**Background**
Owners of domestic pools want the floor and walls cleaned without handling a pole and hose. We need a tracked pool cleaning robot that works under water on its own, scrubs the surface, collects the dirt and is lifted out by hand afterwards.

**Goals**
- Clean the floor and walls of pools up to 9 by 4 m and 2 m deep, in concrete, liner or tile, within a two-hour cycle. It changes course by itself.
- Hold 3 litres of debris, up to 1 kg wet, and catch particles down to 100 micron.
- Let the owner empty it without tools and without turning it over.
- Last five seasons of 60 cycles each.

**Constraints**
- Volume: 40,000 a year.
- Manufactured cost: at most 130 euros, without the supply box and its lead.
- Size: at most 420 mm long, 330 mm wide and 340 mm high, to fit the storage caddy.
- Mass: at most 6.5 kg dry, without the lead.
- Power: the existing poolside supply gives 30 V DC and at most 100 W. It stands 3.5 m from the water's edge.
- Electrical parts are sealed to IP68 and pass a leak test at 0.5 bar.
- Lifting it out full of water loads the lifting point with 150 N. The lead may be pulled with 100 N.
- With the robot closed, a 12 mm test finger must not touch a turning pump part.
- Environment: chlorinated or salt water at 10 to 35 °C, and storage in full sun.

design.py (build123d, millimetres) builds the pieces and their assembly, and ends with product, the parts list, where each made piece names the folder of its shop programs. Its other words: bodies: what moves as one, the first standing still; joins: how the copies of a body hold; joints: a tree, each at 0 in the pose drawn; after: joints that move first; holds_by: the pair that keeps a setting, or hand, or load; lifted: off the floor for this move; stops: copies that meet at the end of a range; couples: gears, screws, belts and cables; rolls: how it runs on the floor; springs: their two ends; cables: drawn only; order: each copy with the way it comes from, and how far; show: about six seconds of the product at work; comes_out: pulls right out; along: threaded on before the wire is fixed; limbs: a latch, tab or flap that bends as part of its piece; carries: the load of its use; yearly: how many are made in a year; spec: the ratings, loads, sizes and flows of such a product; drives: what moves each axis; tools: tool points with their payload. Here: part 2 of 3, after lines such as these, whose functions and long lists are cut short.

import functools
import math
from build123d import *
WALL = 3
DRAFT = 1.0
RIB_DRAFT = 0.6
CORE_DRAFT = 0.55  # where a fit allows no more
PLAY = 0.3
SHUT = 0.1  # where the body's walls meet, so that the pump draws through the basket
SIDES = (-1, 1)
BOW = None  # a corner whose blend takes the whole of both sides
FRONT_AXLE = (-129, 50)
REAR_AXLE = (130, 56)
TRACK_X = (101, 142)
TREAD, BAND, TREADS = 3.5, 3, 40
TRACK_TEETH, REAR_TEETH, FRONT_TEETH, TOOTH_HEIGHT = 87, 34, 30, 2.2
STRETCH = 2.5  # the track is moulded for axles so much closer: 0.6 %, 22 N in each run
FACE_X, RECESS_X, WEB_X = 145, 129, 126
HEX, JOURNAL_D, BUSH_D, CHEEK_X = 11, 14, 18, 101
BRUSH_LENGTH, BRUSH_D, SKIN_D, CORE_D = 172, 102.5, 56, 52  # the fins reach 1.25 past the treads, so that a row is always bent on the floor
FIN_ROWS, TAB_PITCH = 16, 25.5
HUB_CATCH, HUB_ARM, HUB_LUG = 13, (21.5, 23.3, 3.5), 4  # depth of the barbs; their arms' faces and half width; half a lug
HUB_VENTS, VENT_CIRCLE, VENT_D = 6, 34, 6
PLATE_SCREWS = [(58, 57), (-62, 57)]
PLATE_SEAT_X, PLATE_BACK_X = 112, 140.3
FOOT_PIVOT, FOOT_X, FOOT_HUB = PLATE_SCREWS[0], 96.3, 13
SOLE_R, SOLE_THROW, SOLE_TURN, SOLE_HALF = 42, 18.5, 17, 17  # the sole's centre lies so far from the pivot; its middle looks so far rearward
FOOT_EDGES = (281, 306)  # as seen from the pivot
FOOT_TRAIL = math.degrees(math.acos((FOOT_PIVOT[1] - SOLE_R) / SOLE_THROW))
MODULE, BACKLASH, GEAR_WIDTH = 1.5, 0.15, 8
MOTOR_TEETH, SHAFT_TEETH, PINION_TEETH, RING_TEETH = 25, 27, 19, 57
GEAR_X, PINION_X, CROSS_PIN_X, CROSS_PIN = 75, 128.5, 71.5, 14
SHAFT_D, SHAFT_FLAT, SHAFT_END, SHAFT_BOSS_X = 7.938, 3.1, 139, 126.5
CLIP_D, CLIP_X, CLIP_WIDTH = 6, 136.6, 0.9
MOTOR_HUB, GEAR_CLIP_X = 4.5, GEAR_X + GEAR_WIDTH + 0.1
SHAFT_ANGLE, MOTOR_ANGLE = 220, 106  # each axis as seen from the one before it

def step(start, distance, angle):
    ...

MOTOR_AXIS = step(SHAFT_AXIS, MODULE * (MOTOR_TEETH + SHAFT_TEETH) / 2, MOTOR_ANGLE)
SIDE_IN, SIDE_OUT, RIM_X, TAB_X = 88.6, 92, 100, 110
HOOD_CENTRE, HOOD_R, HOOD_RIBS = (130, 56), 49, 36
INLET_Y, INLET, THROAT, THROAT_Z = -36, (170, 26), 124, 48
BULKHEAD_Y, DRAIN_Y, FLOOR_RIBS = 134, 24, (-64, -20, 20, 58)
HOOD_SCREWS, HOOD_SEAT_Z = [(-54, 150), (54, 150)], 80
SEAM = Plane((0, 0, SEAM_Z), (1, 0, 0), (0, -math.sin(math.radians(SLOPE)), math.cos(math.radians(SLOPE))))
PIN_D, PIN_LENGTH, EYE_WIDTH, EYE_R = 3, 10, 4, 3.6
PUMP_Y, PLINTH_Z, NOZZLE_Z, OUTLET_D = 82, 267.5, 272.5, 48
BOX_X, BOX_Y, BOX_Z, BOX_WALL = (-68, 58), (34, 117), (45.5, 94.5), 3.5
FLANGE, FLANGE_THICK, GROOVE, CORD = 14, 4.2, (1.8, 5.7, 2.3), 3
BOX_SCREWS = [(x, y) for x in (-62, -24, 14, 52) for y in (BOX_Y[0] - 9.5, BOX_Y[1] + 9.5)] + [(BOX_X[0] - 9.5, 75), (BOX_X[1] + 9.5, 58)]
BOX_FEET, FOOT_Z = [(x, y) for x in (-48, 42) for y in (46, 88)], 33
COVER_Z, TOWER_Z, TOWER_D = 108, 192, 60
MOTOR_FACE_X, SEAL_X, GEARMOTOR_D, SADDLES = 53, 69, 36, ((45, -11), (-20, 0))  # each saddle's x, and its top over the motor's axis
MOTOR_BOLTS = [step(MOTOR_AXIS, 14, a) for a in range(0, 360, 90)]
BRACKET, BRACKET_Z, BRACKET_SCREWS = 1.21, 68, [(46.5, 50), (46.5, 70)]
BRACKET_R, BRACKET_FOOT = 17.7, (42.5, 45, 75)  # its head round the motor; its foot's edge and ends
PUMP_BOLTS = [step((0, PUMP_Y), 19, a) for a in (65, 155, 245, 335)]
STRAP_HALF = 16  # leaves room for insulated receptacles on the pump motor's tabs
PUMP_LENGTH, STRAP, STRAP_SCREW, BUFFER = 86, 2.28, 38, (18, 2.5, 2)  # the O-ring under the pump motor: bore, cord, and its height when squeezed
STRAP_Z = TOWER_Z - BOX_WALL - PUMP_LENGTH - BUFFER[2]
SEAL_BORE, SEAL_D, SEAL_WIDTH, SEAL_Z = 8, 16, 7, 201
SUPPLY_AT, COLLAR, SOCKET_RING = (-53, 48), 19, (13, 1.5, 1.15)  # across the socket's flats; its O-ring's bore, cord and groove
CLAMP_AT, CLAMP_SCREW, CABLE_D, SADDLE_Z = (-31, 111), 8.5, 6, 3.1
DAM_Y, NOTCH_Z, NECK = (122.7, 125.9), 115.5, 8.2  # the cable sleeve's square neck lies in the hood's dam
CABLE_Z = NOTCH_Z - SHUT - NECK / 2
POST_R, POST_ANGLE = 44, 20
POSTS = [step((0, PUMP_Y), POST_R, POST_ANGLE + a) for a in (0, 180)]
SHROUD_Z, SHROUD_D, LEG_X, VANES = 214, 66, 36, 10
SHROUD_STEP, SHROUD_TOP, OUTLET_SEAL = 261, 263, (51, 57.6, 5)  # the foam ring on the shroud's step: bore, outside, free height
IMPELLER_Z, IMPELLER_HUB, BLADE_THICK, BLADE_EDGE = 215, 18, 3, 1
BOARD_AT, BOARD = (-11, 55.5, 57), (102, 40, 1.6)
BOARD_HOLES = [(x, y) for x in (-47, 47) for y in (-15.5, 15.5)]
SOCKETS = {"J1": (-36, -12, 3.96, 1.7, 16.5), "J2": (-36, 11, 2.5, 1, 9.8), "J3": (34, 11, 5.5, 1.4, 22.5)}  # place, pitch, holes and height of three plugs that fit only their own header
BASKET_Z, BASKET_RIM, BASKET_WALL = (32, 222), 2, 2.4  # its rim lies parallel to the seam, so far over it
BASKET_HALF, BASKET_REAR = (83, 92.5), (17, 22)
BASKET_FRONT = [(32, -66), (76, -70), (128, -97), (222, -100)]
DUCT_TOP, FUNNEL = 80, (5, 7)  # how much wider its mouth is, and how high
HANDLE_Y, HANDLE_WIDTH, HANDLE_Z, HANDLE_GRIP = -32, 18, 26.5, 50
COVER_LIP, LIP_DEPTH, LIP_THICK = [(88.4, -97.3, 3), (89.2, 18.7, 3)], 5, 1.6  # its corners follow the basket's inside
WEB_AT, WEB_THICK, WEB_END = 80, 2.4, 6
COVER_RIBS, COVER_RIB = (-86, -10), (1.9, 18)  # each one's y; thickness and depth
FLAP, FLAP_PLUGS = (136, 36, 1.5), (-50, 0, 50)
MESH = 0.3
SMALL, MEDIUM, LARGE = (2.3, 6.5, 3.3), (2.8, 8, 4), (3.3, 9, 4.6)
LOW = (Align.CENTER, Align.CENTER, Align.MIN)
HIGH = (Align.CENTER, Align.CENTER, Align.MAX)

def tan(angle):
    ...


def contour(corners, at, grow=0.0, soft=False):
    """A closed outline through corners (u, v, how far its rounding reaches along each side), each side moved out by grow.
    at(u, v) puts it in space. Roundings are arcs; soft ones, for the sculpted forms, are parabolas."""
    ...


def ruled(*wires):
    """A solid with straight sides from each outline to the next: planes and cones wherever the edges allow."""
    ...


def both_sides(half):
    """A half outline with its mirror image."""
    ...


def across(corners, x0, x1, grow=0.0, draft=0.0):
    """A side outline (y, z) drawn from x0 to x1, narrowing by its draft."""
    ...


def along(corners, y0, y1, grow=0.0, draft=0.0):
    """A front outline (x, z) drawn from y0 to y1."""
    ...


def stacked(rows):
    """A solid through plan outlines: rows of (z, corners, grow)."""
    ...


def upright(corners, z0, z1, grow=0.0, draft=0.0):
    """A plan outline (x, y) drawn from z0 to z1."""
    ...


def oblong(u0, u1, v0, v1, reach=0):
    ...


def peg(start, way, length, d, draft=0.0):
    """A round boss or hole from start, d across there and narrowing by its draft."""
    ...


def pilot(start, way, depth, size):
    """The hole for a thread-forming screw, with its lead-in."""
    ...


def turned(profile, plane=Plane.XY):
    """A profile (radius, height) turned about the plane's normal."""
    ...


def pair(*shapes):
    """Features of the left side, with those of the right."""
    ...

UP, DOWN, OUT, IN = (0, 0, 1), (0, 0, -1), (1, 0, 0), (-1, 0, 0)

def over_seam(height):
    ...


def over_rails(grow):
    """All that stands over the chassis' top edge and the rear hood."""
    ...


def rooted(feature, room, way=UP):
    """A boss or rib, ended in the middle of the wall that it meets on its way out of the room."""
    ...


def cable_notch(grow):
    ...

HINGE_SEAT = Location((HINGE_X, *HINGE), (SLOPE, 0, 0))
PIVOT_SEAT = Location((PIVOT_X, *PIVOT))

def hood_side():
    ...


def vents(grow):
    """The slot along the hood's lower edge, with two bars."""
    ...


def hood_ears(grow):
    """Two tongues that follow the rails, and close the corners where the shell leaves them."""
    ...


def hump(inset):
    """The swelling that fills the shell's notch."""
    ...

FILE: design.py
def make_rear_hood():
    y, z = HOOD_CENTRE
    top, (front, rear), cable = z + HOOD_R, DAM_Y, CLAMP_AT[0]
    with BuildPart() as hood:
        add(across(hood_side(), -100, 100))
        for k in range(-2, 3):
            rib = [step(HOOD_CENTRE, HOOD_R - 1, 16), (*step(HOOD_CENTRE, HOOD_R + 16, 52), BOW), step(HOOD_CENTRE, HOOD_R - 1, 88)]
            add(across(rib, k * HOOD_RIBS - 1.1, k * HOOD_RIBS + 1.1))
        add(hump(0))
        add(upright(oblong(-SIDE_IN - 0.15, SIDE_IN + 0.15, 121.5, 190), z + PLAY, 120, 0, RIB_DRAFT) + upright(oblong(-89.4, 89.4, 122, BULKHEAD_Y + 1), 100, 120), mode=Mode.INTERSECT)
        add([across(hood_side(), -100, 100, -WALL), *vents(0)], mode=Mode.SUBTRACT)
        add([ear - over_rails(SHUT) for ear in hood_ears(0)])
        # A dam in the shell's notch, slotted for the cable's sleeve, and a lip that laps the bulkhead
        add(across([(front, top - 1), (rear, top - 1), (rear - 0.2, 117), (front + 0.2, 117)], -50, 50) & cable_notch(-SHUT))
        add([hump(WALL), upright(oblong(cable - NECK / 2 - 0.05, cable + NECK / 2 + 0.05, 115, 130), CABLE_Z - NECK / 2, 120, 0, -CORE_DRAFT)], mode=Mode.SUBTRACT)
        add(upright(oblong(-89.35, 89.35, BULKHEAD_Y + 0.95, BULKHEAD_Y + 2.9), top - 2.5, 98, 0, CORE_DRAFT))
        for x, v in HOOD_SCREWS:
            add(rooted(peg((x, v, HOOD_SEAT_Z), UP, 26, MEDIUM[1], -RIB_DRAFT), across(hood_side(), -100, 100, -WALL)))
            add(pilot((x, v, HOOD_SEAT_Z), UP, 16.5, MEDIUM), mode=Mode.SUBTRACT)
    return hood.part


# Tracks, wheels and gears. Round pieces are modelled about z, which points outward; heights are the x at which they sit.

FRONT_R, REAR_R = (axle[1] - TREAD - BAND / 2 for axle in (FRONT_AXLE, REAR_AXLE))  # the middle of the band
WHEELBASE = REAR_AXLE[0] - FRONT_AXLE[0]
TOP_SLOPE = 2 * math.atan((REAR_R - FRONT_R) / (WHEELBASE - STRETCH))
REAR_WRAP, FRONT_WRAP = REAR_R * (math.pi + TOP_SLOPE), FRONT_R * (math.pi - TOP_SLOPE)
TRACK_LENGTH = 2 * WHEELBASE + REAR_WRAP + FRONT_WRAP
MOULDED_LENGTH = TRACK_LENGTH - 2 * STRETCH
SHAFT_PHASE = 0
MOTOR_PHASE = MOTOR_ANGLE + 180 + 180 / MOTOR_TEETH - (SHAFT_PHASE - MOTOR_ANGLE) * SHAFT_TEETH / MOTOR_TEETH
REAR_PHASE = SHAFT_ANGLE + (SHAFT_PHASE - SHAFT_ANGLE) * PINION_TEETH / RING_TEETH
FIRST_TOOTH = REAR_R * math.radians((REAR_PHASE + 90) % (360 / REAR_TEETH))
FRONT_PHASE = 90 + math.degrees(TOP_SLOPE + (FIRST_TOOTH - REAR_WRAP - WHEELBASE) % (TRACK_LENGTH / TRACK_TEETH) / FRONT_R)


def on_track(s):
    """The plane that lies in the middle of the moulded band, s along it from under its rear bend."""
    s, straight = s % MOULDED_LENGTH, WHEELBASE - STRETCH
    if s < REAR_WRAP + straight:
        centre, radius, turn, run = (REAR_AXLE[0] - STRETCH / 2, REAR_AXLE[1]), REAR_R, min(s, REAR_WRAP) / REAR_R - math.pi / 2, max(s - REAR_WRAP, 0)
    else:
        s -= REAR_WRAP + straight
        centre, radius, turn, run = (FRONT_AXLE[0] + STRETCH / 2, FRONT_AXLE[1]), FRONT_R, min(s, FRONT_WRAP) / FRONT_R + math.pi / 2 + TOP_SLOPE, max(s - FRONT_WRAP, 0)
    out = Vector(0, math.cos(turn), math.sin(turn))
    return Plane(Vector(0, *centre) + out * radius + Vector(OUT).cross(out) * run, OUT, out)


def loop(out):
    """The track's outline in side view, so far outside the band's middle."""
    at = lambda s: on_track(s).from_local_coords((0, 0, out))
    a, b = REAR_WRAP, REAR_WRAP + WHEELBASE - STRETCH
    c = b + FRONT_WRAP
    return Wire([Edge.make_three_point_arc(at(0), at(a / 2), at(a)), Edge.make_line(at(a), at(b)), Edge.make_three_point_arc(at(b), at((b + c) / 2), at(c)), Edge.make_line(at(c), at(0))])


def make_track():
    """An endless band with treads outside, at the length it is moulded to: the wheels stretch it. The teeth inside are."""
    half = (TRACK_X[1] - TRACK_X[0]) / 2

    def tread_outline(end, z, grow):
        """A Y-shaped tread: the stem at one edge of the band, the fork at the other."""
        wing = [(end, 2.5), (12, 2.5, 4), (-5, 7.7, 6), (-end, 7.7), (-end, 3.4), (-5, 3.4, 3.5), (1.5, 1.2, 1.1)]
        return contour(wing + [(u, -v, *r) for u, v, *r in reversed(wing)], lambda u, v: Vector(u, v, z), grow)

    tread = ruled(tread_outline(half - 0.6, 0.9, 0.4), tread_outline(half - 1.6, BAND / 2 + TREAD, -0.7))
    tooth = across([(-2.3, -1), (2.3, -1), (1.3, -BAND / 2 - TOOTH_HEIGHT), (-1.3, -BAND / 2 - TOOTH_HEIGHT)], 2.5 - half, half - 2.5)
    with BuildPart() as track:
        add(Solid.extrude(Face(loop(BAND / 2), [loop(-BAND / 2)]), (2 * half, 0, 0)).translate((-half, 0, 0)))
        add([on_track(FIRST_TOOTH + STRETCH * REAR_WRAP / TRACK_LENGTH + k * MOULDED_LENGTH / TRACK_TEETH) * tooth for k in range(TRACK_TEETH)])
        add([on_track((k + 0.5) * MOULDED_LENGTH / TREADS) * tread.rotate(Axis.Z, 180 * k) for k in range(TREADS)])
    return track.part


def toothed(count, marks, z):
    """An outline of count teeth; marks are (radius, degrees) along one tooth, joined three at a time by arcs."""
    points = [Vector(*step((0, 0), r, a + k * 360 / count), z) for k in range(count) for r, a in marks]
    points.append(points[0])
    straight = lambda a, b, c: (b - a).cross(c - a).length < 0.02
    return Wire([Edge.make_line(a, c) if straight(a, b, c) else Edge.make_three_point_arc(a, b, c) for a, b, c in zip(points[::2], points[1::2], points[2::2])])


def involute(teeth, z, thin=BACKLASH, tip=1.0, root=1.25):
    """A spur gear's outline at height z, each tooth thinned for backlash."""
    pitch = MODULE * teeth / 2
    base = pitch * math.cos(math.radians(20))
    roll = lambda r: math.tan(a := math.acos(min(base / r, 1))) - a
    half = lambda r: math.degrees((math.pi * MODULE / 2 - thin) / 2 / pitch + roll(pitch) - roll(r))
    low, high = pitch - root * MODULE, pitch + tip * MODULE
    flank = [(r, half(r)) for r in (low, pitch, high)]
    return toothed(teeth, [*[(r, -a) for r, a in flank], (high, 0), *flank[::-1], (low, 180 / teeth)], z)


def sprocket(teeth, radius, z, flare=0.0):
    """A wheel's rim, grooved for the track's teeth."""
    low = radius - TOOTH_HEIGHT - PLAY
    mouth, floor = math.degrees((2.6 + flare) / radius), math.degrees((1.6 + flare) / low)
    corners = [step((0, 0), radius, mouth), step((0, 0), low, floor)]
    middle = Vector(*corners[0]) / 2 + Vector(*corners[1]) / 2
    flank = [(radius, mouth), (middle.length, math.degrees(math.atan2(middle.Y, middle.X))), (low, floor)]
    return toothed(teeth, [*[(r, -a) for r, a in flank], (low, 0), *flank[::-1], (radius, 180 / teeth)], z)


def wheel_face(radius, recess):
    """The dished disc, with the recess for the screw; its edge keeps the track on."""
    edge, rim = radius + 1.5, TRACK_X[1] + PLAY
    return turned([(2, RECESS_X), (recess - 0.3, RECESS_X), (recess, FACE_X - 2.6, 1), (recess + 8, FACE_X + 0.6, 5), (edge - 7, FACE_X - 2, 2), (edge - 3, FACE_X - 0.4, 1.5), (edge, FACE_X - 1.2, 0.6), (edge, rim),
                   (edge - 4, rim), (edge - 4, rim - 2), (edge - 8, rim - 2), (recess + 8, FACE_X - 2.4, 3), (recess + 2.5, FACE_X - 4.5), (recess + 2.2, WEB_X), (2, WEB_X)])


def wheel_rim(teeth, radius):
    """Its teeth begin with a ramp, which stretches the track as the wheel goes in."""
    inner, outer = TRACK_X[0] + 0.5, TRACK_X[1] + PLAY
    ramp = turned([(radius - 3.05, inner - 1), (radius + 1, inner - 1), (radius + 1, inner + 9.5)])
    return ruled(sprocket(teeth, radius - 0.45, inner, 0.35), sprocket(teeth, radius, outer)) - ramp


def make_rear_wheel():
    radius, inner = REAR_R - BAND / 2, TRACK_X[0] + 0.5
    root = MODULE * (RING_TEETH / 2 + 1.25)
    with BuildPart() as wheel:
        add(wheel_rim(REAR_TEETH, radius))
        # The ring gear that the cross shaft's pinion drives
        add(peg((0, 0, PINION_X - 0.5), DOWN, 30, 2 * root + 0.2, -CORE_DRAFT), mode=Mode.SUBTRACT)
        add(ruled(involute(RING_TEETH, PINION_X - 1, -BACKLASH - 0.3, 1.25, 0.75), involute(RING_TEETH, FACE_X - 2, -BACKLASH, 1.15, 0.85)), mode=Mode.SUBTRACT)
        add(peg((0, 0, PINION_X - 0.5), UP, 1.2, 2 * root - 0.6, 70), mode=Mode.SUBTRACT)  # its lead-in
        add(wheel_face(radius, 9.3))
        add(peg((7.6, 0, RECESS_X), DOWN, 0.7, 2, 20), mode=Mode.SUBTRACT)  # a timing mark: both wheels go on with it pointing the same way
        add(peg((0, 0, WEB_X), DOWN, WEB_X - CHEEK_X - 2.3, 23, RIB_DRAFT))
        add(peg((0, 0, WEB_X), DOWN, 30, BUSH_D + PLAY, -CORE_DRAFT), mode=Mode.SUBTRACT)
        add(peg((0, 0, WEB_X - 1), UP, 5, 9.6), mode=Mode.SUBTRACT)
    return wheel.part


def hexagon(flats):
    return [step((0, 0), flats / math.sqrt(3), a) for a in range(0, 360, 60)]


def make_front_wheel():
    radius = FRONT_R - BAND / 2
    with BuildPart() as wheel:
        add(wheel_rim(FRONT_TEETH, radius))
        add(peg((0, 0, FACE_X - 2), DOWN, 45, 2 * (radius - 5.6), -CORE_DRAFT), mode=Mode.SUBTRACT)
        add(wheel_face(radius, 7.8))
        # A hexagon socket for the brush's stub
        add(peg((0, 0, WEB_X), DOWN, WEB_X - CHEEK_X - 2.5, 18.4, RIB_DRAFT))
        add([upright(hexagon(HEX + 0.1), WEB_X, CHEEK_X, 0, -CORE_DRAFT), peg((0, 0, CHEEK_X + 2.5), UP, 1.6, 14, 45)], mode=Mode.SUBTRACT)
        add(peg((0, 0, WEB_X - 1), UP, 5, LARGE[2]), mode=Mode.SUBTRACT)
    return wheel.part


def make_retainer():
    with BuildPart() as disc:
        with BuildSketch():
            Circle(7)
            Circle(LARGE[2] / 2, mode=Mode.SUBTRACT)
        extrude(amount=2.5)
        chamfer(disc.edges().group_by(Axis.Z)[-1].sort_by(SortBy.RADIUS)[-1], 0.6)
    return disc.part


def make_wheel_bush():
    """Sits on the ribbed stub axle, keyed by its lugs; the rear wheel turns on it."""
    with BuildPart() as bush:
        add(peg((0, 0, WEB_X - 0.5), DOWN, WEB_X - CHEEK_X - 0.5, BUSH_D, -CORE_DRAFT))
        add(peg((0, 0, CHEEK_X), UP, 2, 24))
        add(peg((0, 0, CHEEK_X), UP, 30, 14.5, RIB_DRAFT), mode=Mode.SUBTRACT)
        for angle in (45, 135, 225, 315):
            add(upright(oblong(5.4, 8.2, -3.3, 3.3), WEB_X - 0.5, CHEEK_X, 0, RIB_DRAFT).rotate(Axis.Z, angle) & peg((0, 0, CHEEK_X), UP, 30, 16))
    return bush.part


def make_brush_bush():
    """Slipped into the cheek from outside and shut in by the wheel; its lug lies in the fork's slot."""
    with BuildPart() as bush:
        bore, seat = JOURNAL_D / 2 + 0.15, BUSH_D / 2 - 0.05
        add(turned([(bore, SIDE_IN), (seat - 0.4, SIDE_IN), (seat - 0.08, CHEEK_X - 7), (seat, CHEEK_X), (13, CHEEK_X), (13, CHEEK_X + 2), (bore - 0.15, CHEEK_X + 2)]))
        add(upright(oblong(7.6, 10, -7.1, 7.1), CHEEK_X, CHEEK_X - 3, 0, DRAFT))
    return bush.part


def make_shaft_bush():
    """Shut in between the chassis' boss and the pinion."""
    bore = SHAFT_D / 2 + 0.15
    with BuildPart() as bush:
        with BuildSketch(Plane.XZ):
            Polygon((bore - 0.04, -8), (5.5, -8), (5.95, -7.2), (5.95, 0), (8, 0), (8, 1.7), (bore + 0.45, 1.7), (bore + 0.05, 1.3), align=None)
        revolve(axis=Axis.Z)
    return bush.part


def d_bore(d, flat, sides=(1,)):
    """A round hole with a flat on one side or both, flat from its middle."""
    with BuildSketch() as bore:
        Circle(d / 2)
        with Locations([(s * (flat + 5), 0) for s in sides]):
            Rectangle(10, 20, mode=Mode.SUBTRACT)
    return bore.sketch


def spur_gear(teeth, hub):
    """A spur gear whose web is cored out between hub and rim."""
    rim = MODULE * (teeth / 2 - 1.25) - 2.6
    with BuildPart() as gear:
        add(Solid.extrude(Face(involute(teeth, 0)), (0, 0, GEAR_WIDTH)))
        with BuildSketch(Plane.XY.offset(GEAR_WIDTH), Plane.XY.offset(2.6)):
            Circle(rim)
            Circle(hub / 2, mode=Mode.SUBTRACT)
        extrude(amount=-2.6, mode=Mode.SUBTRACT)
    return gear.part


def make_motor_pinion():
    """Sits on the gearmotor's flat, between its shoulder and a clip."""
    with BuildPart() as gear:
        add(spur_gear(MOTOR_TEETH, 14))
        add(peg((0, 0, 2.7), DOWN, 2.7 + MOTOR_HUB, 14.6, 1.5))
        extrude(Pos(Z=(GEAR_WIDTH - MOTOR_HUB) / 2) * d_bore(SEAL_BORE + 0.1, SHAFT_FLAT + 0.05), GEAR_WIDTH, both=True, taper=-CORE_DRAFT, mode=Mode.SUBTRACT)
    return gear.part


def make_shaft_gear():
    """Slides over the cross shaft's pin, which it shuts in, and is kept there by a clip."""
    pin = CROSS_PIN_X - GEAR_X
    half, end = CROSS_PIN / 2 + 0.2, pin - 2
    with BuildPart() as gear:
        add(spur_gear(SHAFT_TEETH, 13.6))
        add([peg((0, 0, 2.7), DOWN, 2.7 - end, 14.4, 1.5), upright(oblong(-half - 2.2, half + 2.2, -4, 4, 2), 2.7, end, 0, DRAFT)])
        add([peg((0, 0, GEAR_WIDTH / 2), way, 12, SHAFT_D + 0.1, -CORE_DRAFT) for way in (UP, DOWN)], mode=Mode.SUBTRACT)
        add(upright(oblong(-half, half, -PIN_D / 2 - 0.05, PIN_D / 2 + 0.05), pin + PIN_D / 2 + 0.05, end - 1, 0, -DRAFT), mode=Mode.SUBTRACT)
    return gear.part


def make_wheel_pinion():
    """Driven by both of the cross shaft's flats."""
    with BuildPart() as gear:
        add(spur_gear(PINION_TEETH, 13))
        extrude(d_bore(SHAFT_D + 0.1, SHAFT_FLAT + 0.05, SIDES), GEAR_WIDTH, mode=Mode.SUBTRACT)
    return gear.part


def make_cross_shaft():
    """Two flats and a clip groove at each end, and a slip hole and a groove for the gear's pin and clip."""
    with BuildPart() as shaft:
        Cylinder(SHAFT_D / 2, 2 * SHAFT_END)
        chamfer(shaft.edges().filter_by(GeomType.CIRCLE), 0.5)
        with BuildSketch(*[Plane.XY.offset(x) for x in (-CLIP_X - CLIP_WIDTH, GEAR_CLIP_X, CLIP_X)]):
            Circle(SHAFT_D)
            Circle(CLIP_D / 2, mode=Mode.SUBTRACT)
        extrude(amount=CLIP_WIDTH, mode=Mode.SUBTRACT)
        with Locations([(side * (SHAFT_FLAT + 2), 0, s * (PINION_X + 10)) for side in SIDES for s in SIDES]):
            Box(4, 10, 20, mode=Mode.SUBTRACT)
        with Locations((0, 0, CROSS_PIN_X)):
            Cylinder(PIN_D / 2 + 0.05, 10, rotation=(0, 90, 0), mode=Mode.SUBTRACT)
    return shaft.part


def plate_post(y, z, inset):
    """The side plate's hollow boss, 8 wide at the screw's seat."""
    return peg((PLATE_SEAT_X + inset, y, z), OUT, 31 - inset + 2 * inset, 12.2 - 2 * inset, -RIB_DRAFT)


def make_left_side_plate():
    top = lambda y: 2 * REAR_AXLE[1] - TREAD - BAND - 0.6 - (REAR_AXLE[0] - y) * math.tan(TOP_SLOPE)
    low, y0, y1 = TREAD + BAND + 0.6, FRONT_AXLE[0] + 24, REAR_AXLE[0] - 28
    with BuildPart() as plate:
        add(across([(y0, low), (y1, low), (y1, top(y1)), (y0, top(y0))], PLATE_BACK_X, FACE_X + 1, 0, DRAFT))
        add(along([(130, 0), (142.2, 0), (147, 54, BOW), (142.2, 108), (130, 108)], -150, 150), mode=Mode.INTERSECT)
        for axle, radius in ((FRONT_AXLE, FRONT_R + 1.2), (REAR_AXLE, REAR_R + 1.2)):
            add(turned([(0, 139), (radius, 139), (radius + 0.1, 142.2), (radius + 16, 145.2), (0, 145.2)], Plane((0, *axle), (0, 1, 0), OUT)), mode=Mode.SUBTRACT)
        add(turned([(0, -70), (11, -70), (13, 0, BOW), (11, 70), (0, 70)], Plane((155.6, -8, 34), OUT, (0, 1, 0))), mode=Mode.SUBTRACT)  # a shallow lens
        # Skids that carry both runs of the track
        skid = low + TOOTH_HEIGHT - 0.3
        add(across([(-82, skid + 3), (-72, skid), (68, skid), (78, skid + 3), (78, skid + 5.5), (67.5, skid + 2.5), (-71.5, skid + 2.5), (-82, skid + 5.5)], PLATE_BACK_X, 116, 0, RIB_DRAFT))
        add(across([(-70, top(-70) - 2.2), (66, top(66) - 2.2), (66, top(66) - 4.7), (-70, top(-70) - 4.7)], PLATE_BACK_X, 122, 0, RIB_DRAFT))
        for y, z in PLATE_SCREWS:
            add(plate_post(y, z, 0))
            add([plate_post(y, z, 2.1), peg((PLATE_SEAT_X - 1, y, z), OUT, 5, MEDIUM[2])], mode=Mode.SUBTRACT)
    return plate.part


def make_right_side_plate():
    with BuildPart() as plate:
        add(make_left_side_plate().mirror(Plane.YZ))
    return plate.part


# Turning foot. Driving forward, it trails. In reverse its shoe grips, it rolls over centre and stands the right track 3.5 off the floor,
# and the left track swings the robot round it, 39 degrees a second. On a wall it hangs clear.

SOLE = Location((-FOOT_X, *step(FOOT_PIVOT, SOLE_THROW, 270 + FOOT_TRAIL)), (SOLE_TURN, 0, 0))


def sole(inner, outer, width, half):
    """A length of ring about the sole's centre."""
    ring = turned([(inner, -width / 2), (outer, -width / 2), (outer, width / 2), (inner, width / 2)], Plane((0, 0, 0), UP, OUT))
    return ring & upright(oblong(-9, 9, -half, half), -50, 0)


def foot_rim():
    """The foot's edge, with the bead that the shoe snaps over."""
    return sole(SOLE_R - 9, SOLE_R - 3, WALL, SOLE_HALF) + sole(SOLE_R - 4.5, SOLE_R - 2.5, WALL + 1.5, SOLE_HALF)


def make_turning_foot():
    pivot = (-FOOT_X, *FOOT_PIVOT)
    front, rear = ([step(step(FOOT_PIVOT, FOOT_HUB / 2 - 0.5, edge + s * 90), reach, edge) for reach in (0, 70)] for edge, s in zip(FOOT_EDGES, SIDES))
    with BuildPart() as foot:
        add(across([*front, *rear[::-1]], -FOOT_X - WALL / 2, -FOOT_X + WALL / 2))
        add(SOLE * (peg((-5, 0, 0), OUT, 10, 2 * SOLE_R - 8) & upright(oblong(-9, 9, -SOLE_HALF, SOLE_HALF), -50, 50)), mode=Mode.INTERSECT)
        add(SOLE * foot_rim())
        add([peg(pivot, OUT, FOOT_X - SIDE_OUT - PLAY, FOOT_HUB, RIB_DRAFT), peg(pivot, IN, PLATE_SEAT_X - PLAY - FOOT_X, FOOT_HUB, RIB_DRAFT)])
        add(peg((-SIDE_OUT, *FOOT_PIVOT), IN, 21, MEDIUM[1] + 0.6 + PLAY, RIB_DRAFT), mode=Mode.SUBTRACT)
    return foot.part


def make_foot_shoe():
    with BuildPart() as shoe:
        add(sole(SOLE_R - 6.2, SOLE_R, 7, SOLE_HALF + 2))
        add(foot_rim(), mode=Mode.SUBTRACT)
    return shoe.part


# Brush

def make_brush_skin():
    """A sleeve with rows of fins, cut into staggered tabs."""
    half = BRUSH_LENGTH / 2
    with BuildPart() as skin:
        with BuildSketch(Plane.XY.offset(-half)):
            Circle(SKIN_D / 2)
            Circle(CORE_D / 2 - 0.6, mode=Mode.SUBTRACT)  # stretched onto the core
        extrude(amount=BRUSH_LENGTH)
        blade = upright([(SKIN_D / 2 - 0.5, -1.2), (BRUSH_D / 2, -0.65), (BRUSH_D / 2, 0.65), (SKIN_D / 2 - 0.5, 1.2)], -half, half)
        notch = lambda z: along([(SKIN_D / 2 + 3, z - 2.2), (BRUSH_D, z - 6), (BRUSH_D, z + 6), (SKIN_D / 2 + 3, z + 2.2)], -3, 3)
        six = [k - 2.5 for k in range(6)]
        rows = [blade.cut(*[notch(k * TAB_PITCH) for k in cuts]) for cuts in ((-2, 0, 2), six)]
        add([rows[k % 2].rotate(Axis.Z, k * 360 / FIN_ROWS) for k in range(FIN_ROWS)])
        # A row of studs, and three of drain holes, each drawn along its slide
        add([peg((SKIN_D / 2 - 0.5, 0, k * 1.08 * TAB_PITCH), OUT, 1.1, 4.8, 20).rotate(Axis.Z, 1.5 * 360 / FIN_ROWS) for k in six])
        for row, places, way in ((-0.5, six, OUT), (0.5, (-2, -1, 1, 2), OUT), (2.5, six, (0, 1, 0))):
            add([peg(Vector(*step((0, 0), SKIN_D / 2, row * 360 / FIN_ROWS), k * TAB_PITCH) - Vector(way) * 6, way, 7.2, 3.2) for k in places], mode=Mode.SUBTRACT)
    return skin.part


def hub_notches(grow):
    """The notches across both ends of the core, for the hubs' lugs."""
    half = BRUSH_LENGTH / 2
    return [upright(oblong(-HUB_LUG - 0.1, HUB_LUG + 0.1, -30, 30), s * (half - 6 - grow), s * (half + 30), grow, -DRAFT) for s in SIDES]


def make_brush_core():
    """A tube with two keys that sink into the skin, and notches and windows for the hubs' lugs and barbs."""
    half, r = BRUSH_LENGTH / 2, CORE_D / 2
    with BuildPart() as core:
        Cylinder(r, BRUSH_LENGTH)
        add(pair(across(oblong(-1.6, 1.6, 22 - half, half - 22), r - 0.5, r + 0.5, 0, 45)))
        for s in SIDES:
            add(peg((0, 0, s * half), (0, 0, -s), half, CORE_D - 4.4, CORE_DRAFT), mode=Mode.SUBTRACT)
            window = oblong(-HUB_ARM[2] - 0.5, HUB_ARM[2] + 0.5, s * (half - HUB_CATCH + PLAY), s * (half - HUB_CATCH - 5))
            add(pair(across(window, r - 4, r + 1, 0, -DRAFT)), mode=Mode.SUBTRACT)
        add(hub_notches(0), mode=Mode.SUBTRACT)
    return core.part


def barb_windows(grow):
    """The room over each of the hub's barbs, which notches its flange."""
    _, face, half = HUB_ARM
    return pair(upright(oblong(face, face + 8, -half, half), BRUSH_LENGTH / 2 - HUB_CATCH - grow, SIDE_IN + 1, grow, -CORE_DRAFT))


def make_brush_hub():
    """End cap, journal and the hexagon that takes the front wheel. Two lugs drive the core and two barbs snap into it."""
    half, bore = BRUSH_LENGTH / 2, CORE_D / 2 - 2.2
    back, face, wide = HUB_ARM
    catch = half - HUB_CATCH
    with BuildPart() as hub:
        add(turned([(4, half), (bore - 2.4, half), (bore - 2.3, half - 9), (bore - 0.7, half - 9), (bore - 0.2, half - 8), (bore - 0.1, half), (SKIN_D / 2, half), (SKIN_D / 2, SIDE_IN - 0.5),
                    (JOURNAL_D / 2, SIDE_IN - 0.5), (JOURNAL_D / 2 - 0.15, CHEEK_X + 2), (JOURNAL_D / 2 - 0.5, CHEEK_X + 2.4), (0, CHEEK_X + 2.4), (0, CHEEK_X), (3.8, CHEEK_X)]))
        add(upright(oblong(-30, 30, -wide - 2, wide + 2), half, half - 10, 0, -DRAFT), mode=Mode.SUBTRACT)
        arm = along([(back - 0.2, half), (back + 0.1, catch - 4.5), (face - 0.3, catch - 4.5), (face + 0.9, catch - 0.6), (face + 0.9, catch), (face, catch), (face, half)], -9, 9)
        add(pair(arm & upright(oblong(0, 30, -wide, wide), half, catch - 5, 0.1, CORE_DRAFT)))
        add(barb_windows(0), mode=Mode.SUBTRACT)
        add(upright(hexagon(HEX), WEB_X, CHEEK_X + 2, 0, -CORE_DRAFT) & peg((0, 0, WEB_X), DOWN, 30, HEX - 1, -45))
        for angle in (90, 270):
            add(upright(oblong(bore - 1, CORE_D / 2 - 0.6, -HUB_LUG, HUB_LUG), half, half - 5.5, 0, DRAFT).rotate(Axis.Z, angle))
        add(pilot((0, 0, WEB_X), DOWN, 22, LARGE), mode=Mode.SUBTRACT)
        # Vents that flood the core in the pool and drain it ashore
        with BuildSketch(Plane.XY.offset(half)):
            with PolarLocations(VENT_CIRCLE / 2, HUB_VENTS, 180 / HUB_VENTS):
                Circle(VENT_D / 2)
        extrude(amount=WALL, mode=Mode.SUBTRACT)
    return hub.part


# Motor block

def box_plan():
    return oblong(*BOX_X, *BOX_Y, 5)


def box_room(inset):
    """The inside of the motor box; inset goes into its wall."""
    return upright(box_plan(), BOX_Z[1] + 1, BOX_Z[0] + BOX_WALL - inset, inset, RIB_DRAFT)

def make_motor_box():
    """Only the gearmotor's shaft passes its wall; every screw hole is blind."""
    low, high = BOX_Z
    y, z = MOTOR_AXIS
    board = [(BOARD_AT[0] + u, BOARD_AT[1] + v) for u, v in BOARD_HOLES]
    with BuildPart() as box:
        add(upright(box_plan(), high - 1, low, BOX_WALL, RIB_DRAFT))
        add(upright(box_plan(), high, high - FLANGE_THICK, FLANGE, DRAFT))
        add([peg((*at, high - 1), DOWN, 13, MEDIUM[1], DRAFT) for at in BOX_SCREWS] + [peg((*at, low + 1), DOWN, low + 1 - FOOT_Z, MEDIUM[1] + 0.4, DRAFT) for at in BOX_FEET])
        add(peg((BOX_X[1] + 1, y, z), OUT, SEAL_X - BOX_X[1] - 1, 20.4, DRAFT))
        add(box_room(0), mode=Mode.SUBTRACT)
        # Two saddles that line the gearmotor up with its seal, and bosses for its bracket and the board
        for x, top in SADDLES:
            add(upright(oblong(x - 1.4, x + 1.4, y - GEARMOTOR_D / 2 - 2.8, BOX_Y[1] + 1), low + 1, z + top, 0, CORE_DRAFT) - peg((x - 2, y, z), OUT, 4, GEARMOTOR_D + 0.1))
        add([peg((*at, BOARD_AT[2]), DOWN, BOARD_AT[2] - low - 1, SMALL[1] - 0.5, -DRAFT) for at in board])
        add([peg((*at, BRACKET_Z), DOWN, BRACKET_Z - low - 1, SMALL[1], -RIB_DRAFT) for at in BRACKET_SCREWS])
        add([upright(oblong(x + 2, BOX_X[1] + 1, v - 1.1, v + 1.1), low + 1, BRACKET_Z - 2, 0, CORE_DRAFT) for x, v in BRACKET_SCREWS])
        add(upright(box_plan(), high - GROOVE[2], high + 1, GROOVE[1]) - upright(box_plan(), high - 5, high + 2, GROOVE[0]), mode=Mode.SUBTRACT)
        add([peg((SEAL_X, y, z), IN, SEAL_WIDTH, SEAL_D), peg((SEAL_X, y, z), IN, 0.7, SEAL_D + 1.2, 45), peg((SEAL_X, y, z), IN, 13, SEAL_BORE + 1)], mode=Mode.SUBTRACT)
        add([pilot((*at, high), DOWN, 12, MEDIUM) for at in BOX_SCREWS] + [pilot((*at, FOOT_Z), UP, 13, MEDIUM) for at in BOX_FEET], mode=Mode.SUBTRACT)
        add([pilot((*at, BOARD_AT[2]), DOWN, 9, SMALL) for at in board] + [pilot((*at, BRACKET_Z), DOWN, 17, SMALL) for at in BRACKET_SCREWS], mode=Mode.SUBTRACT)
    return box.part


def bracket_web():
    """The bracket's upright in side view, (y, z): an arm from the foot, and a head round the motor."""
    _, front, rear = BRACKET_FOOT
    root, neck = BRACKET_Z + 2 * BRACKET, MOTOR_AXIS[0] - BRACKET_R
    head = [(*step(MOTOR_AXIS, BRACKET_R / math.cos(math.pi / 8), 112.5 - 45 * k), 6.5 if k < 6 else 2) for k in range(7)]
    return [(front, root), (front, root + 6, 2), *head, (neck, root + 1.5, 0.8), (rear, root + 1.5, 0.8), (rear, root)]


def make_motor_bracket():
    """Carries the gearmotor's face inside the box."""
    edge, front, rear = BRACKET_FOOT
    with BuildPart() as bracket:
        add(across(bracket_web(), MOTOR_FACE_X, MOTOR_FACE_X + BRACKET))
        bend = (MOTOR_FACE_X - BRACKET, front, BRACKET_Z + 2 * BRACKET)
        add(Solid.revolve(Face(contour(oblong(BRACKET, 2 * BRACKET, 0, rear - front), lambda r, v: Vector(bend) + Vector(r, v, 0))), 90, Axis(bend, (0, 1, 0))))
        add(upright([(bend[0], front), (bend[0], rear), (edge, rear, 2), (edge, front, 2)], BRACKET_Z, BRACKET_Z + BRACKET))
        add([peg((MOTOR_FACE_X, *at), OUT, 2, d) for at, d in ((MOTOR_AXIS, 22.1), *[(at, 3.2) for at in MOTOR_BOLTS])], mode=Mode.SUBTRACT)
        add([peg((*at, BRACKET_Z), UP, 2, SMALL[2] + 0.3) for at in BRACKET_SCREWS], mode=Mode.SUBTRACT)
    return bracket.part


def strap_outline():
    return both_sides([(0, -STRAP_HALF, 5), (STRAP_SCREW + 4.5, -4, 3), (STRAP_SCREW + 4.5, 4, 3), (0, STRAP_HALF, 5)])


def make_motor_strap():
    """Holds the pump motor up against the cover's roof, through an O-ring."""
    with BuildPart() as strap:
        add(upright(strap_outline(), 0, STRAP))
        with Locations((0, 0, STRAP)):
            Hole(BUFFER[0] / 2 + 0.1)
            with GridLocations(2 * STRAP_SCREW, 1, 2, 1):
                Hole(SMALL[2] / 2)
    return strap.part


def cover_room(inset):
    """The inside of the cover, with the pump motor's tower and the shroud's two posts."""
    room = upright(box_plan(), BOX_Z[1] - 1, COVER_Z - BOX_WALL + inset, inset, DRAFT)
    tower_room = peg((0, PUMP_Y, TOWER_Z - BOX_WALL + inset), DOWN, TOWER_Z - COVER_Z + 1, TOWER_D - 2 * (BOX_WALL - inset), -RIB_DRAFT)
    return room.fuse(tower_room, *[peg((*at, TOWER_Z - 16 + inset), DOWN, TOWER_Z - COVER_Z - 11, 5.6 + 2 * inset, -RIB_DRAFT) for at in POSTS])


def make_motor_cover():
    """Only the pump's shaft and the supply socket pass its wall; every screw hole inside the seal is blind."""
    low, top = BOX_Z[1], (0, PUMP_Y, TOWER_Z)
    clamp = [(CLAMP_AT[0] + s * CLAMP_SCREW, CLAMP_AT[1], COVER_Z) for s in SIDES]
    strap = [(s * STRAP_SCREW, PUMP_Y, STRAP_Z) for s in SIDES]
    edge = BOX_Y[0] - FLANGE
    with BuildPart() as cover:
        add([upright(box_plan(), low, low + 3.6, FLANGE, DRAFT), upright(box_plan(), low + 1, COVER_Z, BOX_WALL, DRAFT)])
        add([peg(top, DOWN, TOWER_Z - COVER_Z + 1, TOWER_D, -RIB_DRAFT), peg((0, PUMP_Y, SEAL_Z), DOWN, SEAL_Z - TOWER_Z + 1, SEAL_D + 6, -DRAFT)])
        add([peg((*at, TOWER_Z), DOWN, TOWER_Z - COVER_Z + 1, 10.4, -RIB_DRAFT) for at in POSTS])
        # Two ramps that lead the basket past the flange
        for x in (-36, 33):
            add(across([(edge + 0.3, low + 2), (edge + 0.4, low + 5), (35, 128), (37, 128), (42, COVER_Z - 1), (33, low + 2)], x - 2, x + 2) & upright(oblong(x - 1.3, x + 1.3, 0, 60), low, 130, 0, RIB_DRAFT))
        add(cover_room(0), mode=Mode.SUBTRACT)
        # A collar that keeps the socket from turning, and a tooth under the cable's clamp
        add(Pos(*SUPPLY_AT) * (upright(hexagon(COLLAR + 4.6), COVER_Z - 1, COVER_Z + 3, 0, DRAFT) - upright(hexagon(COLLAR + 0.15), COVER_Z, COVER_Z + 4, 0, -DRAFT)))
        add(across([(CLAMP_AT[1] - 1.6, COVER_Z - 0.5), (CLAMP_AT[1] + 1.6, COVER_Z - 0.5), (CLAMP_AT[1] + 0.4, COVER_Z + 0.8), (CLAMP_AT[1] - 0.4, COVER_Z + 0.8)], CLAMP_AT[0] - 2.7, CLAMP_AT[0] + 2.7))
        add([peg((x, y, z - 1), DOWN, 10, SMALL[1], DRAFT) for x, y, z in clamp])
        # Bosses for the pump motor's strap, and pegs in its face holes that take its torque
        add([peg(at, UP, COVER_Z - 1 - STRAP_Z, SMALL[1], -DRAFT) for at in strap] + [peg((x, y, COVER_Z - 1), UP, 4, SMALL[1] + 0.6, DRAFT) for x, y, _ in strap])
        add([peg((*at, TOWER_Z - BOX_WALL + 0.5), DOWN, 4.5, 3.25, 2) for at in PUMP_BOLTS])
        add([peg((0, PUMP_Y, SEAL_Z), DOWN, SEAL_WIDTH, SEAL_D), peg((0, PUMP_Y, SEAL_Z), DOWN, 0.7, SEAL_D + 1.2, 45), peg((0, PUMP_Y, SEAL_Z), DOWN, 15, SEAL_BORE + 1),
             peg((0, PUMP_Y, TOWER_Z - BOX_WALL), UP, 2.3, 17.1)], mode=Mode.SUBTRACT)
        add([peg((*at, low - 1), UP, 6, MEDIUM[2]) for at in BOX_SCREWS] + [peg((*SUPPLY_AT, COVER_Z + 1), DOWN, 6, 12.2)], mode=Mode.SUBTRACT)
        add([pilot((*at, TOWER_Z), DOWN, 13, MEDIUM) for at in POSTS] + [pilot(at, DOWN, 8.5, SMALL) for at in clamp] + [pilot(at, UP, 8, SMALL) for at in strap], mode=Mode.SUBTRACT)
    return cover.part


def make_box_seal():
    """An O-ring of 3 mm cord, as it lies in the box's groove."""
    with BuildPart() as ring:
        with BuildLine() as path:
            add(contour(box_plan(), Vector, (GROOVE[0] + GROOVE[1]) / 2))
        with BuildSketch(Plane(path.wire() @ 0, z_dir=path.wire() % 0)):
            Circle(CORD / 2)
        sweep(path=path.wire())
    return ring.part


def make_cable_clamp():
    """Two ribs in its saddle bend the cable over the cover's tooth, so that nothing tugs at the plug."""
    with BuildPart() as clamp:
        with BuildSketch(Plane.XZ):
            with Locations((0, SADDLE_Z)):
                Circle(CABLE_D / 2 + 2.4)
            Rectangle(2 * CLAMP_SCREW + 7, 2.6, align=(Align.CENTER, Align.MIN))
            Rectangle(30, 10, align=(Align.CENTER, Align.MAX), mode=Mode.SUBTRACT)
            with Locations((0, SADDLE_Z - 2.5)):
                SlotCenterToCenter(5, CABLE_D, rotation=90, mode=Mode.SUBTRACT)
        extrude(amount=5, both=True)
        add(upright(oblong(-15, 15, -4, 4), 0, 10, 0, DRAFT), mode=Mode.INTERSECT)
        crown = SADDLE_Z + CABLE_D / 2
        add([across([(y - 0.9, crown + 0.5), (y + 0.9, crown + 0.5), (y + 0.4, crown - 0.8), (y - 0.4, crown - 0.8)], -2.6, 2.6) for y in (-2.8, 2.8)])
        add(pair(peg((CLAMP_SCREW + 0.3, 0, -1), UP, 5, SMALL[2] + 0.4)), mode=Mode.SUBTRACT)
    return clamp.part


def blade(low, high, grow=0.0, belly=0.0):
    """One twisted blade, its edges between two levels measured from its middle surface; each face bows out by the belly."""
    mid = IMPELLER_HUB / 2
    foil = lambda half, rise: [(-half, rise + high), (0, high + 2 * belly, BOW), (half, high - rise), (half, low - rise), (0, low - 2 * belly, BOW), (-half, rise + low)]
    chord = lambda r, half, rise: contour(foil(half, rise), lambda y, z: Vector(r, y, mid + z))
    return ruled(chord(3.5, 4.4 + grow, 4), chord(33, 26 + grow, 4.8))


def make_impeller():
    """Three blades that thin toward both edges; it turns anticlockwise seen from above and drives the water up."""
    with BuildPart() as impeller:
        add([blade(-BLADE_EDGE / 2, BLADE_EDGE / 2, belly=(BLADE_THICK - BLADE_EDGE) / 2).rotate(Axis.Z, a) for a in (0, 120, 240)])
        Cylinder(SHROUD_D / 2 - 1, IMPELLER_HUB, align=LOW, mode=Mode.INTERSECT)
        add(peg((0, 0, 0), UP, IMPELLER_HUB, 14.6, RIB_DRAFT))
        extrude(d_bore(6.3, 2.66), IMPELLER_HUB - 3, taper=CORE_DRAFT, mode=Mode.SUBTRACT)
        Cylinder(1.7, IMPELLER_HUB, align=LOW, mode=Mode.SUBTRACT)
    return impeller.part


def shroud_bore(inset):
    r = SHROUD_D / 2 + inset
    return turned([(0, SHROUD_Z), (r + 0.5, SHROUD_Z), (r, 236, 4), (OUTLET_D / 2 + 0.15 + inset, 256, 3), (OUTLET_D / 2 + inset, SHROUD_TOP), (0, SHROUD_TOP)])


def make_pump_shroud():
    top = SHROUD_TOP
    with BuildPart() as vanes:
        # The vanes straighten the jet and keep a 12 mm finger from the impeller
        add([upright(oblong(3.5, 40, -1, 1), top, 243, 0, RIB_DRAFT).rotate(Axis.Z, (k + 0.5) * 360 / VANES) for k in range(VANES)])
        add(peg((0, 0, top), DOWN, top - 243, 10, DRAFT))
        add(peg((0, 0, top), DOWN, 19, 5, DRAFT), mode=Mode.SUBTRACT)
        add(shroud_bore(0.8), mode=Mode.INTERSECT)
    with BuildPart() as leg:
        add(upright(oblong(LEG_X + 0.3, POST_R + 5.5, -7.6, 7.6), TOWER_Z, TOWER_Z + 3))
        for s in SIDES:
            add(along([(LEG_X + 0.3, TOWER_Z + 3), (POST_R + 5, TOWER_Z + 3), (SHROUD_D / 2 + 2, 234), (SHROUD_D / 2 - 1, 234), (SHROUD_D / 2, SHROUD_Z), (LEG_X, SHROUD_Z)], s * 4, s * 9))
        add(upright(oblong(20, 60, -7.6, 7.6), TOWER_Z, 240, 0, RIB_DRAFT), mode=Mode.INTERSECT)
        add(upright(oblong(20, 60, -4.4, 4.4), TOWER_Z + 3, 240, 0, -RIB_DRAFT), mode=Mode.SUBTRACT)
        add(peg((POST_R, 0, TOWER_Z - 1), UP, 5, MEDIUM[2]), mode=Mode.SUBTRACT)
    with BuildPart() as shroud:
        add([shroud_bore(2.4), peg((0, 0, SHROUD_STEP), DOWN, 12, OUTLET_SEAL[1], -RIB_DRAFT)])
        add(peg((0, 0, SHROUD_STEP), UP, 5, SHROUD_D) - peg((0, 0, SHROUD_STEP), UP, 5, OUTLET_SEAL[0], 2), mode=Mode.SUBTRACT)
        add([leg.part.rotate(Axis.Z, a) for a in (0, 180)])
        add(shroud_bore(0), mode=Mode.SUBTRACT)
        add(vanes.part)
    return shroud.part


def make_outlet_seal():
    """A foam ring between the shroud and the top shell, squeezed by 30 %; it takes up the scatter of six mouldings."""
    bore, outside, height = OUTLET_SEAL
    with BuildPart() as seal:
        with BuildSketch():
            Circle(outside / 2)
            Circle(bore / 2, mode=Mode.SUBTRACT)
        extrude(amount=height / 2, both=True)
    return seal.part


def make_control_board():
    with BuildPart() as board:
        with BuildSketch():
            RectangleRounded(*BOARD[:2], 2)
            with Locations(BOARD_HOLES):
                Circle(1.6, mode=Mode.SUBTRACT)
            for u, v, pitch, hole, _ in SOCKETS.values():
                with Locations((u - pitch / 2, v), (u + pitch / 2, v)):
                    Circle(hole / 2, mode=Mode.SUBTRACT)
        extrude(amount=BOARD[2])
    return board.part


# Filter basket and flaps

def basket_sides(z):
    """Half width and rear wall at that height."""
    share = (z - BASKET_Z[0]) / (BASKET_Z[1] - BASKET_Z[0])
    return tuple(a + (b - a) * share for a, b in (BASKET_HALF, BASKET_REAR))


def basket_body(inset):
    rows = [(z, oblong(-basket_sides(z)[0], basket_sides(z)[0], y, basket_sides(z)[1], 5), -inset) for z, y in BASKET_FRONT]
    return stacked(rows) - upright(oblong(-99, 99, -110, 30), 20, BASKET_Z[0] + inset) if inset else stacked(rows)


def duct(inset):
    """The riser that slips over the chassis' throat with 0.2 of play; its mouth is a funnel."""
    plan = oblong(-THROAT / 2, THROAT / 2, INLET_Y - INLET[1] / 2, INLET_Y + INLET[1] / 2, 5)
    (wider, high), bore = FUNNEL, 2.75 + BASKET_WALL - inset
    low, neck, top = BASKET_Z[0] + (-0.5 if inset else 0.5), BASKET_Z[0] + high, DUCT_TOP - inset * WALL / BASKET_WALL
    return stacked([(low, plan, bore + wider * (neck - low) / high), (neck, plan, bore), (top, plan, bore - (top - neck) * tan(RIB_DRAFT))])


RIM = SEAM.offset(BASKET_RIM)
RIM_PLAN = oblong(-94.6, 94.6, -102.5, 23.5, 5)
FRONT_PANE, REAR_PANE = (75, 134, 190), (75.5, 42, 206)  # half width, bottom and top of the windows
SIDE_PANE = [(-58, 42), (9, 42), (13, 205), (-90, 189), (-89, 130), (-62, 78)]
FLAP_Y = INLET_Y + 12


def wall_planes():
    """Where the meshes lie in the basket's front, rear, left and right wall, flush with its inside; in each, y runs upward."""
    (z0, y0), (z1, y1) = BASKET_FRONT[2:]
    rise, flare, foot = BASKET_Z[1] - BASKET_Z[0], BASKET_HALF[1] - BASKET_HALF[0], BASKET_HALF[0] - BASKET_WALL
    front = Plane((0, y0 + BASKET_WALL, z0), IN, (0, z1 - z0, y0 - y1))
    rear = Plane((0, BASKET_REAR[0] - BASKET_WALL, BASKET_Z[0]), OUT, (0, -rise, BASKET_REAR[1] - BASKET_REAR[0]))
    left = Plane((foot, 0, BASKET_Z[0]), (0, -1, 0), (-rise, 0, flare))
    right = Plane((-foot, 0, BASKET_Z[0]), (0, -1, 0), (-rise, 0, -flare))
    return front.offset(-MESH), rear.offset(-MESH), left.offset(-MESH), right


def meshes():
    """The four meshes, where the basket is moulded over them."""
    return [wall * mesh for wall, mesh in zip(wall_planes(), (make_front_mesh(), make_rear_mesh(), make_side_mesh(), make_side_mesh()))]


def make_basket():
    with BuildPart() as side_windows:
        add(across(SIDE_PANE, 78, 100))
        add([across(oblong(-100, 30, z - 2.5, z + 2.5), 70, 110) for z in (96, 150)] + [across(oblong(-32, -27, 30, 220), 70, 110)], mode=Mode.SUBTRACT)
    panes = []
    for (half, low, high), rows, y0, y1 in ((FRONT_PANE, 1, -110, -92), (REAR_PANE, 3, 10, 30)):
        wide, tall = (2 * half + 5) / 4, (high - low + 5) / rows
        panes += [along(oblong(-half + i * wide, -half + (i + 1) * wide - 5, low + j * tall, low + (j + 1) * tall - 5), y0, y1) for i in range(4) for j in range(rows)]
    with BuildPart() as basket:
        add(basket_body(0))
        add(over_seam(BASKET_RIM), mode=Mode.SUBTRACT)
        add(RIM * upright(RIM_PLAN, 0, -2.5))
        add(basket_body(BASKET_WALL), mode=Mode.SUBTRACT)
        add(duct(0))
        add(duct(BASKET_WALL), mode=Mode.SUBTRACT)
        add([upright(oblong(-THROAT / 2 + 1, THROAT / 2 - 1, INLET_Y - 14.5, FLAP_Y - 5, 3), DUCT_TOP - 5, DUCT_TOP + 1), *[peg((x, FLAP_Y, DUCT_TOP + 1), DOWN, 5, 4) for x in FLAP_PLUGS]], mode=Mode.SUBTRACT)
        add(panes + pair(*side_windows.part.solids()), mode=Mode.SUBTRACT)
        add(meshes(), mode=Mode.SUBTRACT)
    return basket.part


def mesh_panel(corners):
    with BuildPart() as panel:
        add(upright(corners, 0, MESH))
    return panel.part


def make_front_mesh():
    half, low, high = FRONT_PANE
    return mesh_panel(oblong(-half - 4, half + 4, low - 4 - BASKET_FRONT[2][0], high + 3 - BASKET_FRONT[2][0], 2))


def make_rear_mesh():
    half, low, high = REAR_PANE
    return mesh_panel(oblong(-half - 2, half + 2, low - 4 - BASKET_Z[0], high + 3 - BASKET_Z[0], 2))


def make_side_mesh():
    with BuildPart() as panel:
        add(upright([(-y, z - BASKET_Z[0], 2) for y, z in SIDE_PANE], 0, MESH, 2.5))
    return panel.part


def cover_plan():
    """The cover's plate, widest under its handle."""
    (_, front, _), _, (edge, rear, _), _ = RIM_PLAN
    return both_sides([(edge - 3.5, front, 4), (edge - 2.8, HANDLE_Y), (edge - 3.4, rear, 4)])


def make_basket_cover():
    """Modelled on the basket's rim. Its bow handle runs on into two long arms, whose barbs reach 1.8 under the rim: opening strains them 0.7 %, and lifting draws them inward.
    Two webs under the handle and two ribs across keep its lip in the basket against the pump's draw; air passes round the ribs' ends."""
    edge, bar, half = RIM_PLAN[1][0] + PLAY, HANDLE_Z + 2.6, HANDLE_WIDTH / 2
    arm = [(edge, HANDLE_Z, 1.5), (edge, -2.7), (edge - 2.1, -2.7), (edge - 2.1, -3.7), (edge + 0.6, -9), (edge + 1.4, -14, 0.6), (edge + 3, -14, 0.6), (edge + 2.2, -8), (edge + 2.2, bar + 1.4, 3), (edge - 12, bar + 1.4)]
    bow = both_sides([*arm, (HANDLE_GRIP, bar + 9, 10)])
    (_, front, _), (_, rear, _) = COVER_LIP
    web = oblong(WEB_AT - WEB_THICK / 2, WEB_AT + WEB_THICK / 2, 0, bar)
    slopes = across([(front, 1), (front, WEB_END), (HANDLE_Y - half, HANDLE_Z + 1), (HANDLE_Y + half, HANDLE_Z + 1), (rear, WEB_END), (rear, 1)], 0, 100)
    thick, deep = COVER_RIB
    with BuildPart() as cover:
        add(across([(-105, 0), (26, 0), (26, 1.95), (HANDLE_Y, 2.55), (-105, 1.8)], -100, 100) & upright(cover_plan(), 0, 3))
        add(upright(both_sides(COVER_LIP), 0, -LIP_DEPTH, 0, DRAFT) - upright(both_sides(COVER_LIP), 0, -LIP_DEPTH, -LIP_THICK, -DRAFT))
        add([upright(oblong(-WEB_AT - 1, WEB_AT + 1, y - thick / 2, y + thick / 2), 0, -deep, 0, DRAFT) for y in COVER_RIBS])
        for s, end in zip(SIDES, (front, rear)):
            add([along(bow, HANDLE_Y, HANDLE_Y + s * half, 0, CORE_DRAFT), *pair(along(web, HANDLE_Y, end, 0, CORE_DRAFT) & slopes)])
        add(upright(oblong(4 - edge, edge - 4, HANDLE_Y - half + 2.3, HANDLE_Y + half - 2.3, 2), bar, bar + 10, 0, -DRAFT), mode=Mode.SUBTRACT)
    return cover.part


def make_flap():
    """A rubber flap with three push-through plugs; it serves the inlet and both drains."""
    length, width, thick = FLAP
    with BuildPart() as flap:
        with BuildSketch():
            with Locations((0, 6 - width / 2)):
                RectangleRounded(length, width, 4)
        extrude(amount=thick)
        add([turned([(0, 0), (1.95, 0), (1.95, -WALL), (2.7, -WALL), (2.7, -WALL - 0.5), (1.2, -WALL - 3.5), (0, -WALL - 3.5)], Plane((x, 0, 0))) for x in FLAP_PLUGS])
    return flap.part


# Bought units and standard parts

def make_gearmotor():
    """36 mm planetary gearmotor, 24 V, 27:1; its face is at z = 0."""
    with BuildPart() as motor:
        add(turned([(4.05, 2), (11, 2), (11, 0), (GEARMOTOR_D / 2, 0), (GEARMOTOR_D / 2, -33), (17.2, -33), (17.2, -34), (17.9, -34), (17.9, -82, 1.5), (6.5, -82), (6.5, -85), (0, -85), (0, -12), (4.05, -12)]))
        add([peg((14 * math.cos(a), 14 * math.sin(a), 0), DOWN, 8, 3) for a in map(math.radians, (0, 90, 180, 270))], mode=Mode.SUBTRACT)
        with Locations((0, -12, -82), (0, 12, -82)):
            Box(2.8, 0.5, 4, align=HIGH)
    return motor.part


def make_gearmotor_shaft():
    """8 mm, with a flat 15 long and a groove for a clip."""
    length, groove = GEAR_X - MOTOR_HUB + 15 - MOTOR_FACE_X, GEAR_CLIP_X - MOTOR_FACE_X
    with BuildPart() as shaft:
        add(turned([(0, -12), (4, -12), (4, groove), (CLIP_D / 2, groove), (CLIP_D / 2, groove + CLIP_WIDTH), (4, groove + CLIP_WIDTH), (4, length - 0.5), (3.5, length), (0, length)]))
        with Locations((SHAFT_FLAT + 2, 0, length)):
            Box(4, 10, 15, align=HIGH, mode=Mode.SUBTRACT)
    return shaft.part


def make_pump_motor():
    """52 mm brushed motor, 24 V, 50 W, with two ball bearings; its face is at z = 0."""
    with BuildPart() as motor:
        add(turned([(4.05, 2), (8.5, 2), (8.5, 0), (26, 0, 1), (26, -PUMP_LENGTH, 2), (9, -PUMP_LENGTH), (9, -90), (0, -90), (0, -80), (4.05, -80), (4.05, -72), (19.5, -72), (19.5, -14), (4.05, -14)]))
        add([peg((x, y - PUMP_Y, 0), DOWN, 8, 4) for x, y in PUMP_BOLTS], mode=Mode.SUBTRACT)
        with Locations((-10, -17, -PUMP_LENGTH), (10, -17, -PUMP_LENGTH)):
            Box(4.8, 0.5, 5, align=HIGH)
    return motor.part


def make_pump_rotor():
    seat = IMPELLER_Z - TOWER_Z + BOX_WALL
    tip = seat + IMPELLER_HUB - 3.2
    with BuildPart() as rotor:
        add(turned([(0, -80), (4, -80), (4, -70), (19, -70), (19, -16), (4, -16), (4, seat - 0.5), (3.5, seat), (3, seat), (3, tip), (1.5, tip), (1.5, tip - 10), (0, tip - 10)]))
        with Locations((4.5, 0, seat)):
            Box(4, 10, 20, align=LOW, mode=Mode.SUBTRACT)
    return rotor.part


def make_lip_seal():
    """Twin-lip shaft seal 8 x 16 x 7."""
    bore, outside = SEAL_BORE / 2, SEAL_D / 2
    with BuildPart() as seal:
        with BuildSketch(Plane.XZ):
            Polygon((bore, 0), (outside + 0.1, 0), (outside + 0.1, SEAL_WIDTH), (outside - 1.2, SEAL_WIDTH), (outside - 1.2, 2), (bore + 1.4, 2), (bore + 1.4, 6), (bore - 0.15, 5.5), (bore - 0.15, 4.5), (bore + 0.4, 2), align=None)
        revolve(axis=Axis.Z)
    return seal.part


def pan_screw(d, length, head, height, point):
    with BuildPart() as screw:
        add(turned([(0, -length), (d / 2 - point * 0.5, -length), (d / 2, point - length), (d / 2, 0), (head / 2, 0), (head / 2, height, height * 0.5), (0, height)]))
        with BuildSketch(Plane.XY.offset(height)):
            Rectangle(head * 0.55, d * 0.2)
            Rectangle(d * 0.2, head * 0.55)
        extrude(amount=-height * 0.6, mode=Mode.SUBTRACT)
    return screw.part


def tapping_screw(d, length):
    return pan_screw(d, length, round(1.9 * d, 1), round(0.83 * d, 1), 0.8 * d)


def o_ring(bore, cord):
    with BuildPart() as ring:
        Torus((bore + cord) / 2, cord / 2)
    return ring.part


def dowel(length):
    with BuildPart() as pin:
        Cylinder(PIN_D / 2, length, align=LOW)
        chamfer(pin.edges().filter_by(GeomType.CIRCLE), 0.3)
    return pin.part


def make_clip():
    with BuildPart() as clip:
        with BuildSketch():
            Circle(6)
            Circle(CLIP_D / 2, mode=Mode.SUBTRACT)
            with Locations((5, 0)):
                Rectangle(10, 5.3, mode=Mode.SUBTRACT)
        extrude(amount=0.7)
    return clip.part


def make_supply_socket():
    """A sealed panel socket with an M12 x 1.5 thread at each side of its collar, which is grooved for an O-ring."""
    bore, cord, depth = SOCKET_RING
    with BuildPart() as socket:
        add(turned([(0, -8), (5.4, -8), (6, -7.4), (6, 11.4), (5.4, 12), (4, 12), (4, 5), (0, 5)]))
        add(upright(hexagon(COLLAR), 0, 3.5))
        add(turned(oblong(bore / 2, bore / 2 + cord + 0.5, 0, depth)), mode=Mode.SUBTRACT)
    return socket.part


def make_socket_nut():
    with BuildPart() as nut:
        with BuildSketch():
            RegularPolygon(7.5, 6, major_radius=False)
            Circle(6, mode=Mode.SUBTRACT)
        extrude(amount=4)
    return nut.part


def make_supply_plug():
    """The floating cable's plug, with its coupling nut."""
    with BuildPart() as plug:
        add(turned([(6, 3.5), (8.4, 3.5), (8.4, 16, 1), (6, 17), (4.5, 26), (CABLE_D / 2, 26), (CABLE_D / 2, 18), (0, 18), (0, 6), (3.9, 6), (3.9, 12.5), (6, 12.5)]))
    return plug.part


def make_cable_sleeve():
    """Moulded onto the cable: two collars with a square neck between them, and a tail that eases the bend. Its neck's middle is at z = 0."""
    half = (DAM_Y[1] - DAM_Y[0]) / 2 + 0.1
    with BuildPart() as sleeve:
        add(turned([(0, -half - 2), (6, -half - 2), (6, -half), (NECK / 2 - 0.3, -half), (NECK / 2 - 0.3, half), (6, half), (6, half + 2.5), (5, half + 2.5), (3.8, 28), (0, 28)]))
        Box(NECK, NECK, 2 * half)
        Cylinder(CABLE_D / 2, 60, mode=Mode.SUBTRACT)
    return sleeve.part


def board_plug(name, length, width):
    """A two-way header with its latching plug."""
    height = SOCKETS[name][4]
    with BuildPart() as plug:
        Box(length, width, height, align=LOW)
        with Locations((0, width / 2 + 0.5, 0.3 * height)):
            Box(length / 2, 1.5, 0.6 * height, align=LOW)
    return plug.part


# Places

def on_axle(axle, side, phase=0, x=0):
    """For a round piece on an axis across the robot: its z points outward, its x lies at the phase."""
    return Plane((side * x, *axle), (0, *step((0, 0), 1, phase)), (side, 0, 0)).location


def facing(at, way):
    """For a screw or washer whose head looks that way."""
    return Plane(at, z_dir=way).location


def on_board(name):
    return BOARD_AT[0] + SOCKETS[name][0], BOARD_AT[1] + SOCKETS[name][1], BOARD_AT[2] + BOARD[2]


def other_side(seat):
    return Location((-seat.position.X, seat.position.Y, seat.position.Z), seat.orientation)


SEATS = [other_side(HINGE_SEAT), HINGE_SEAT, other_side(PIVOT_SEAT), PIVOT_SEAT]
PUMP_FACE = (0, PUMP_Y, TOWER_Z - BOX_WALL)
BOARD_TOP = BOARD_AT[2] + BOARD[2]
FRONT_WALL, REAR_WALL, *SIDE_WALLS = wall_planes()
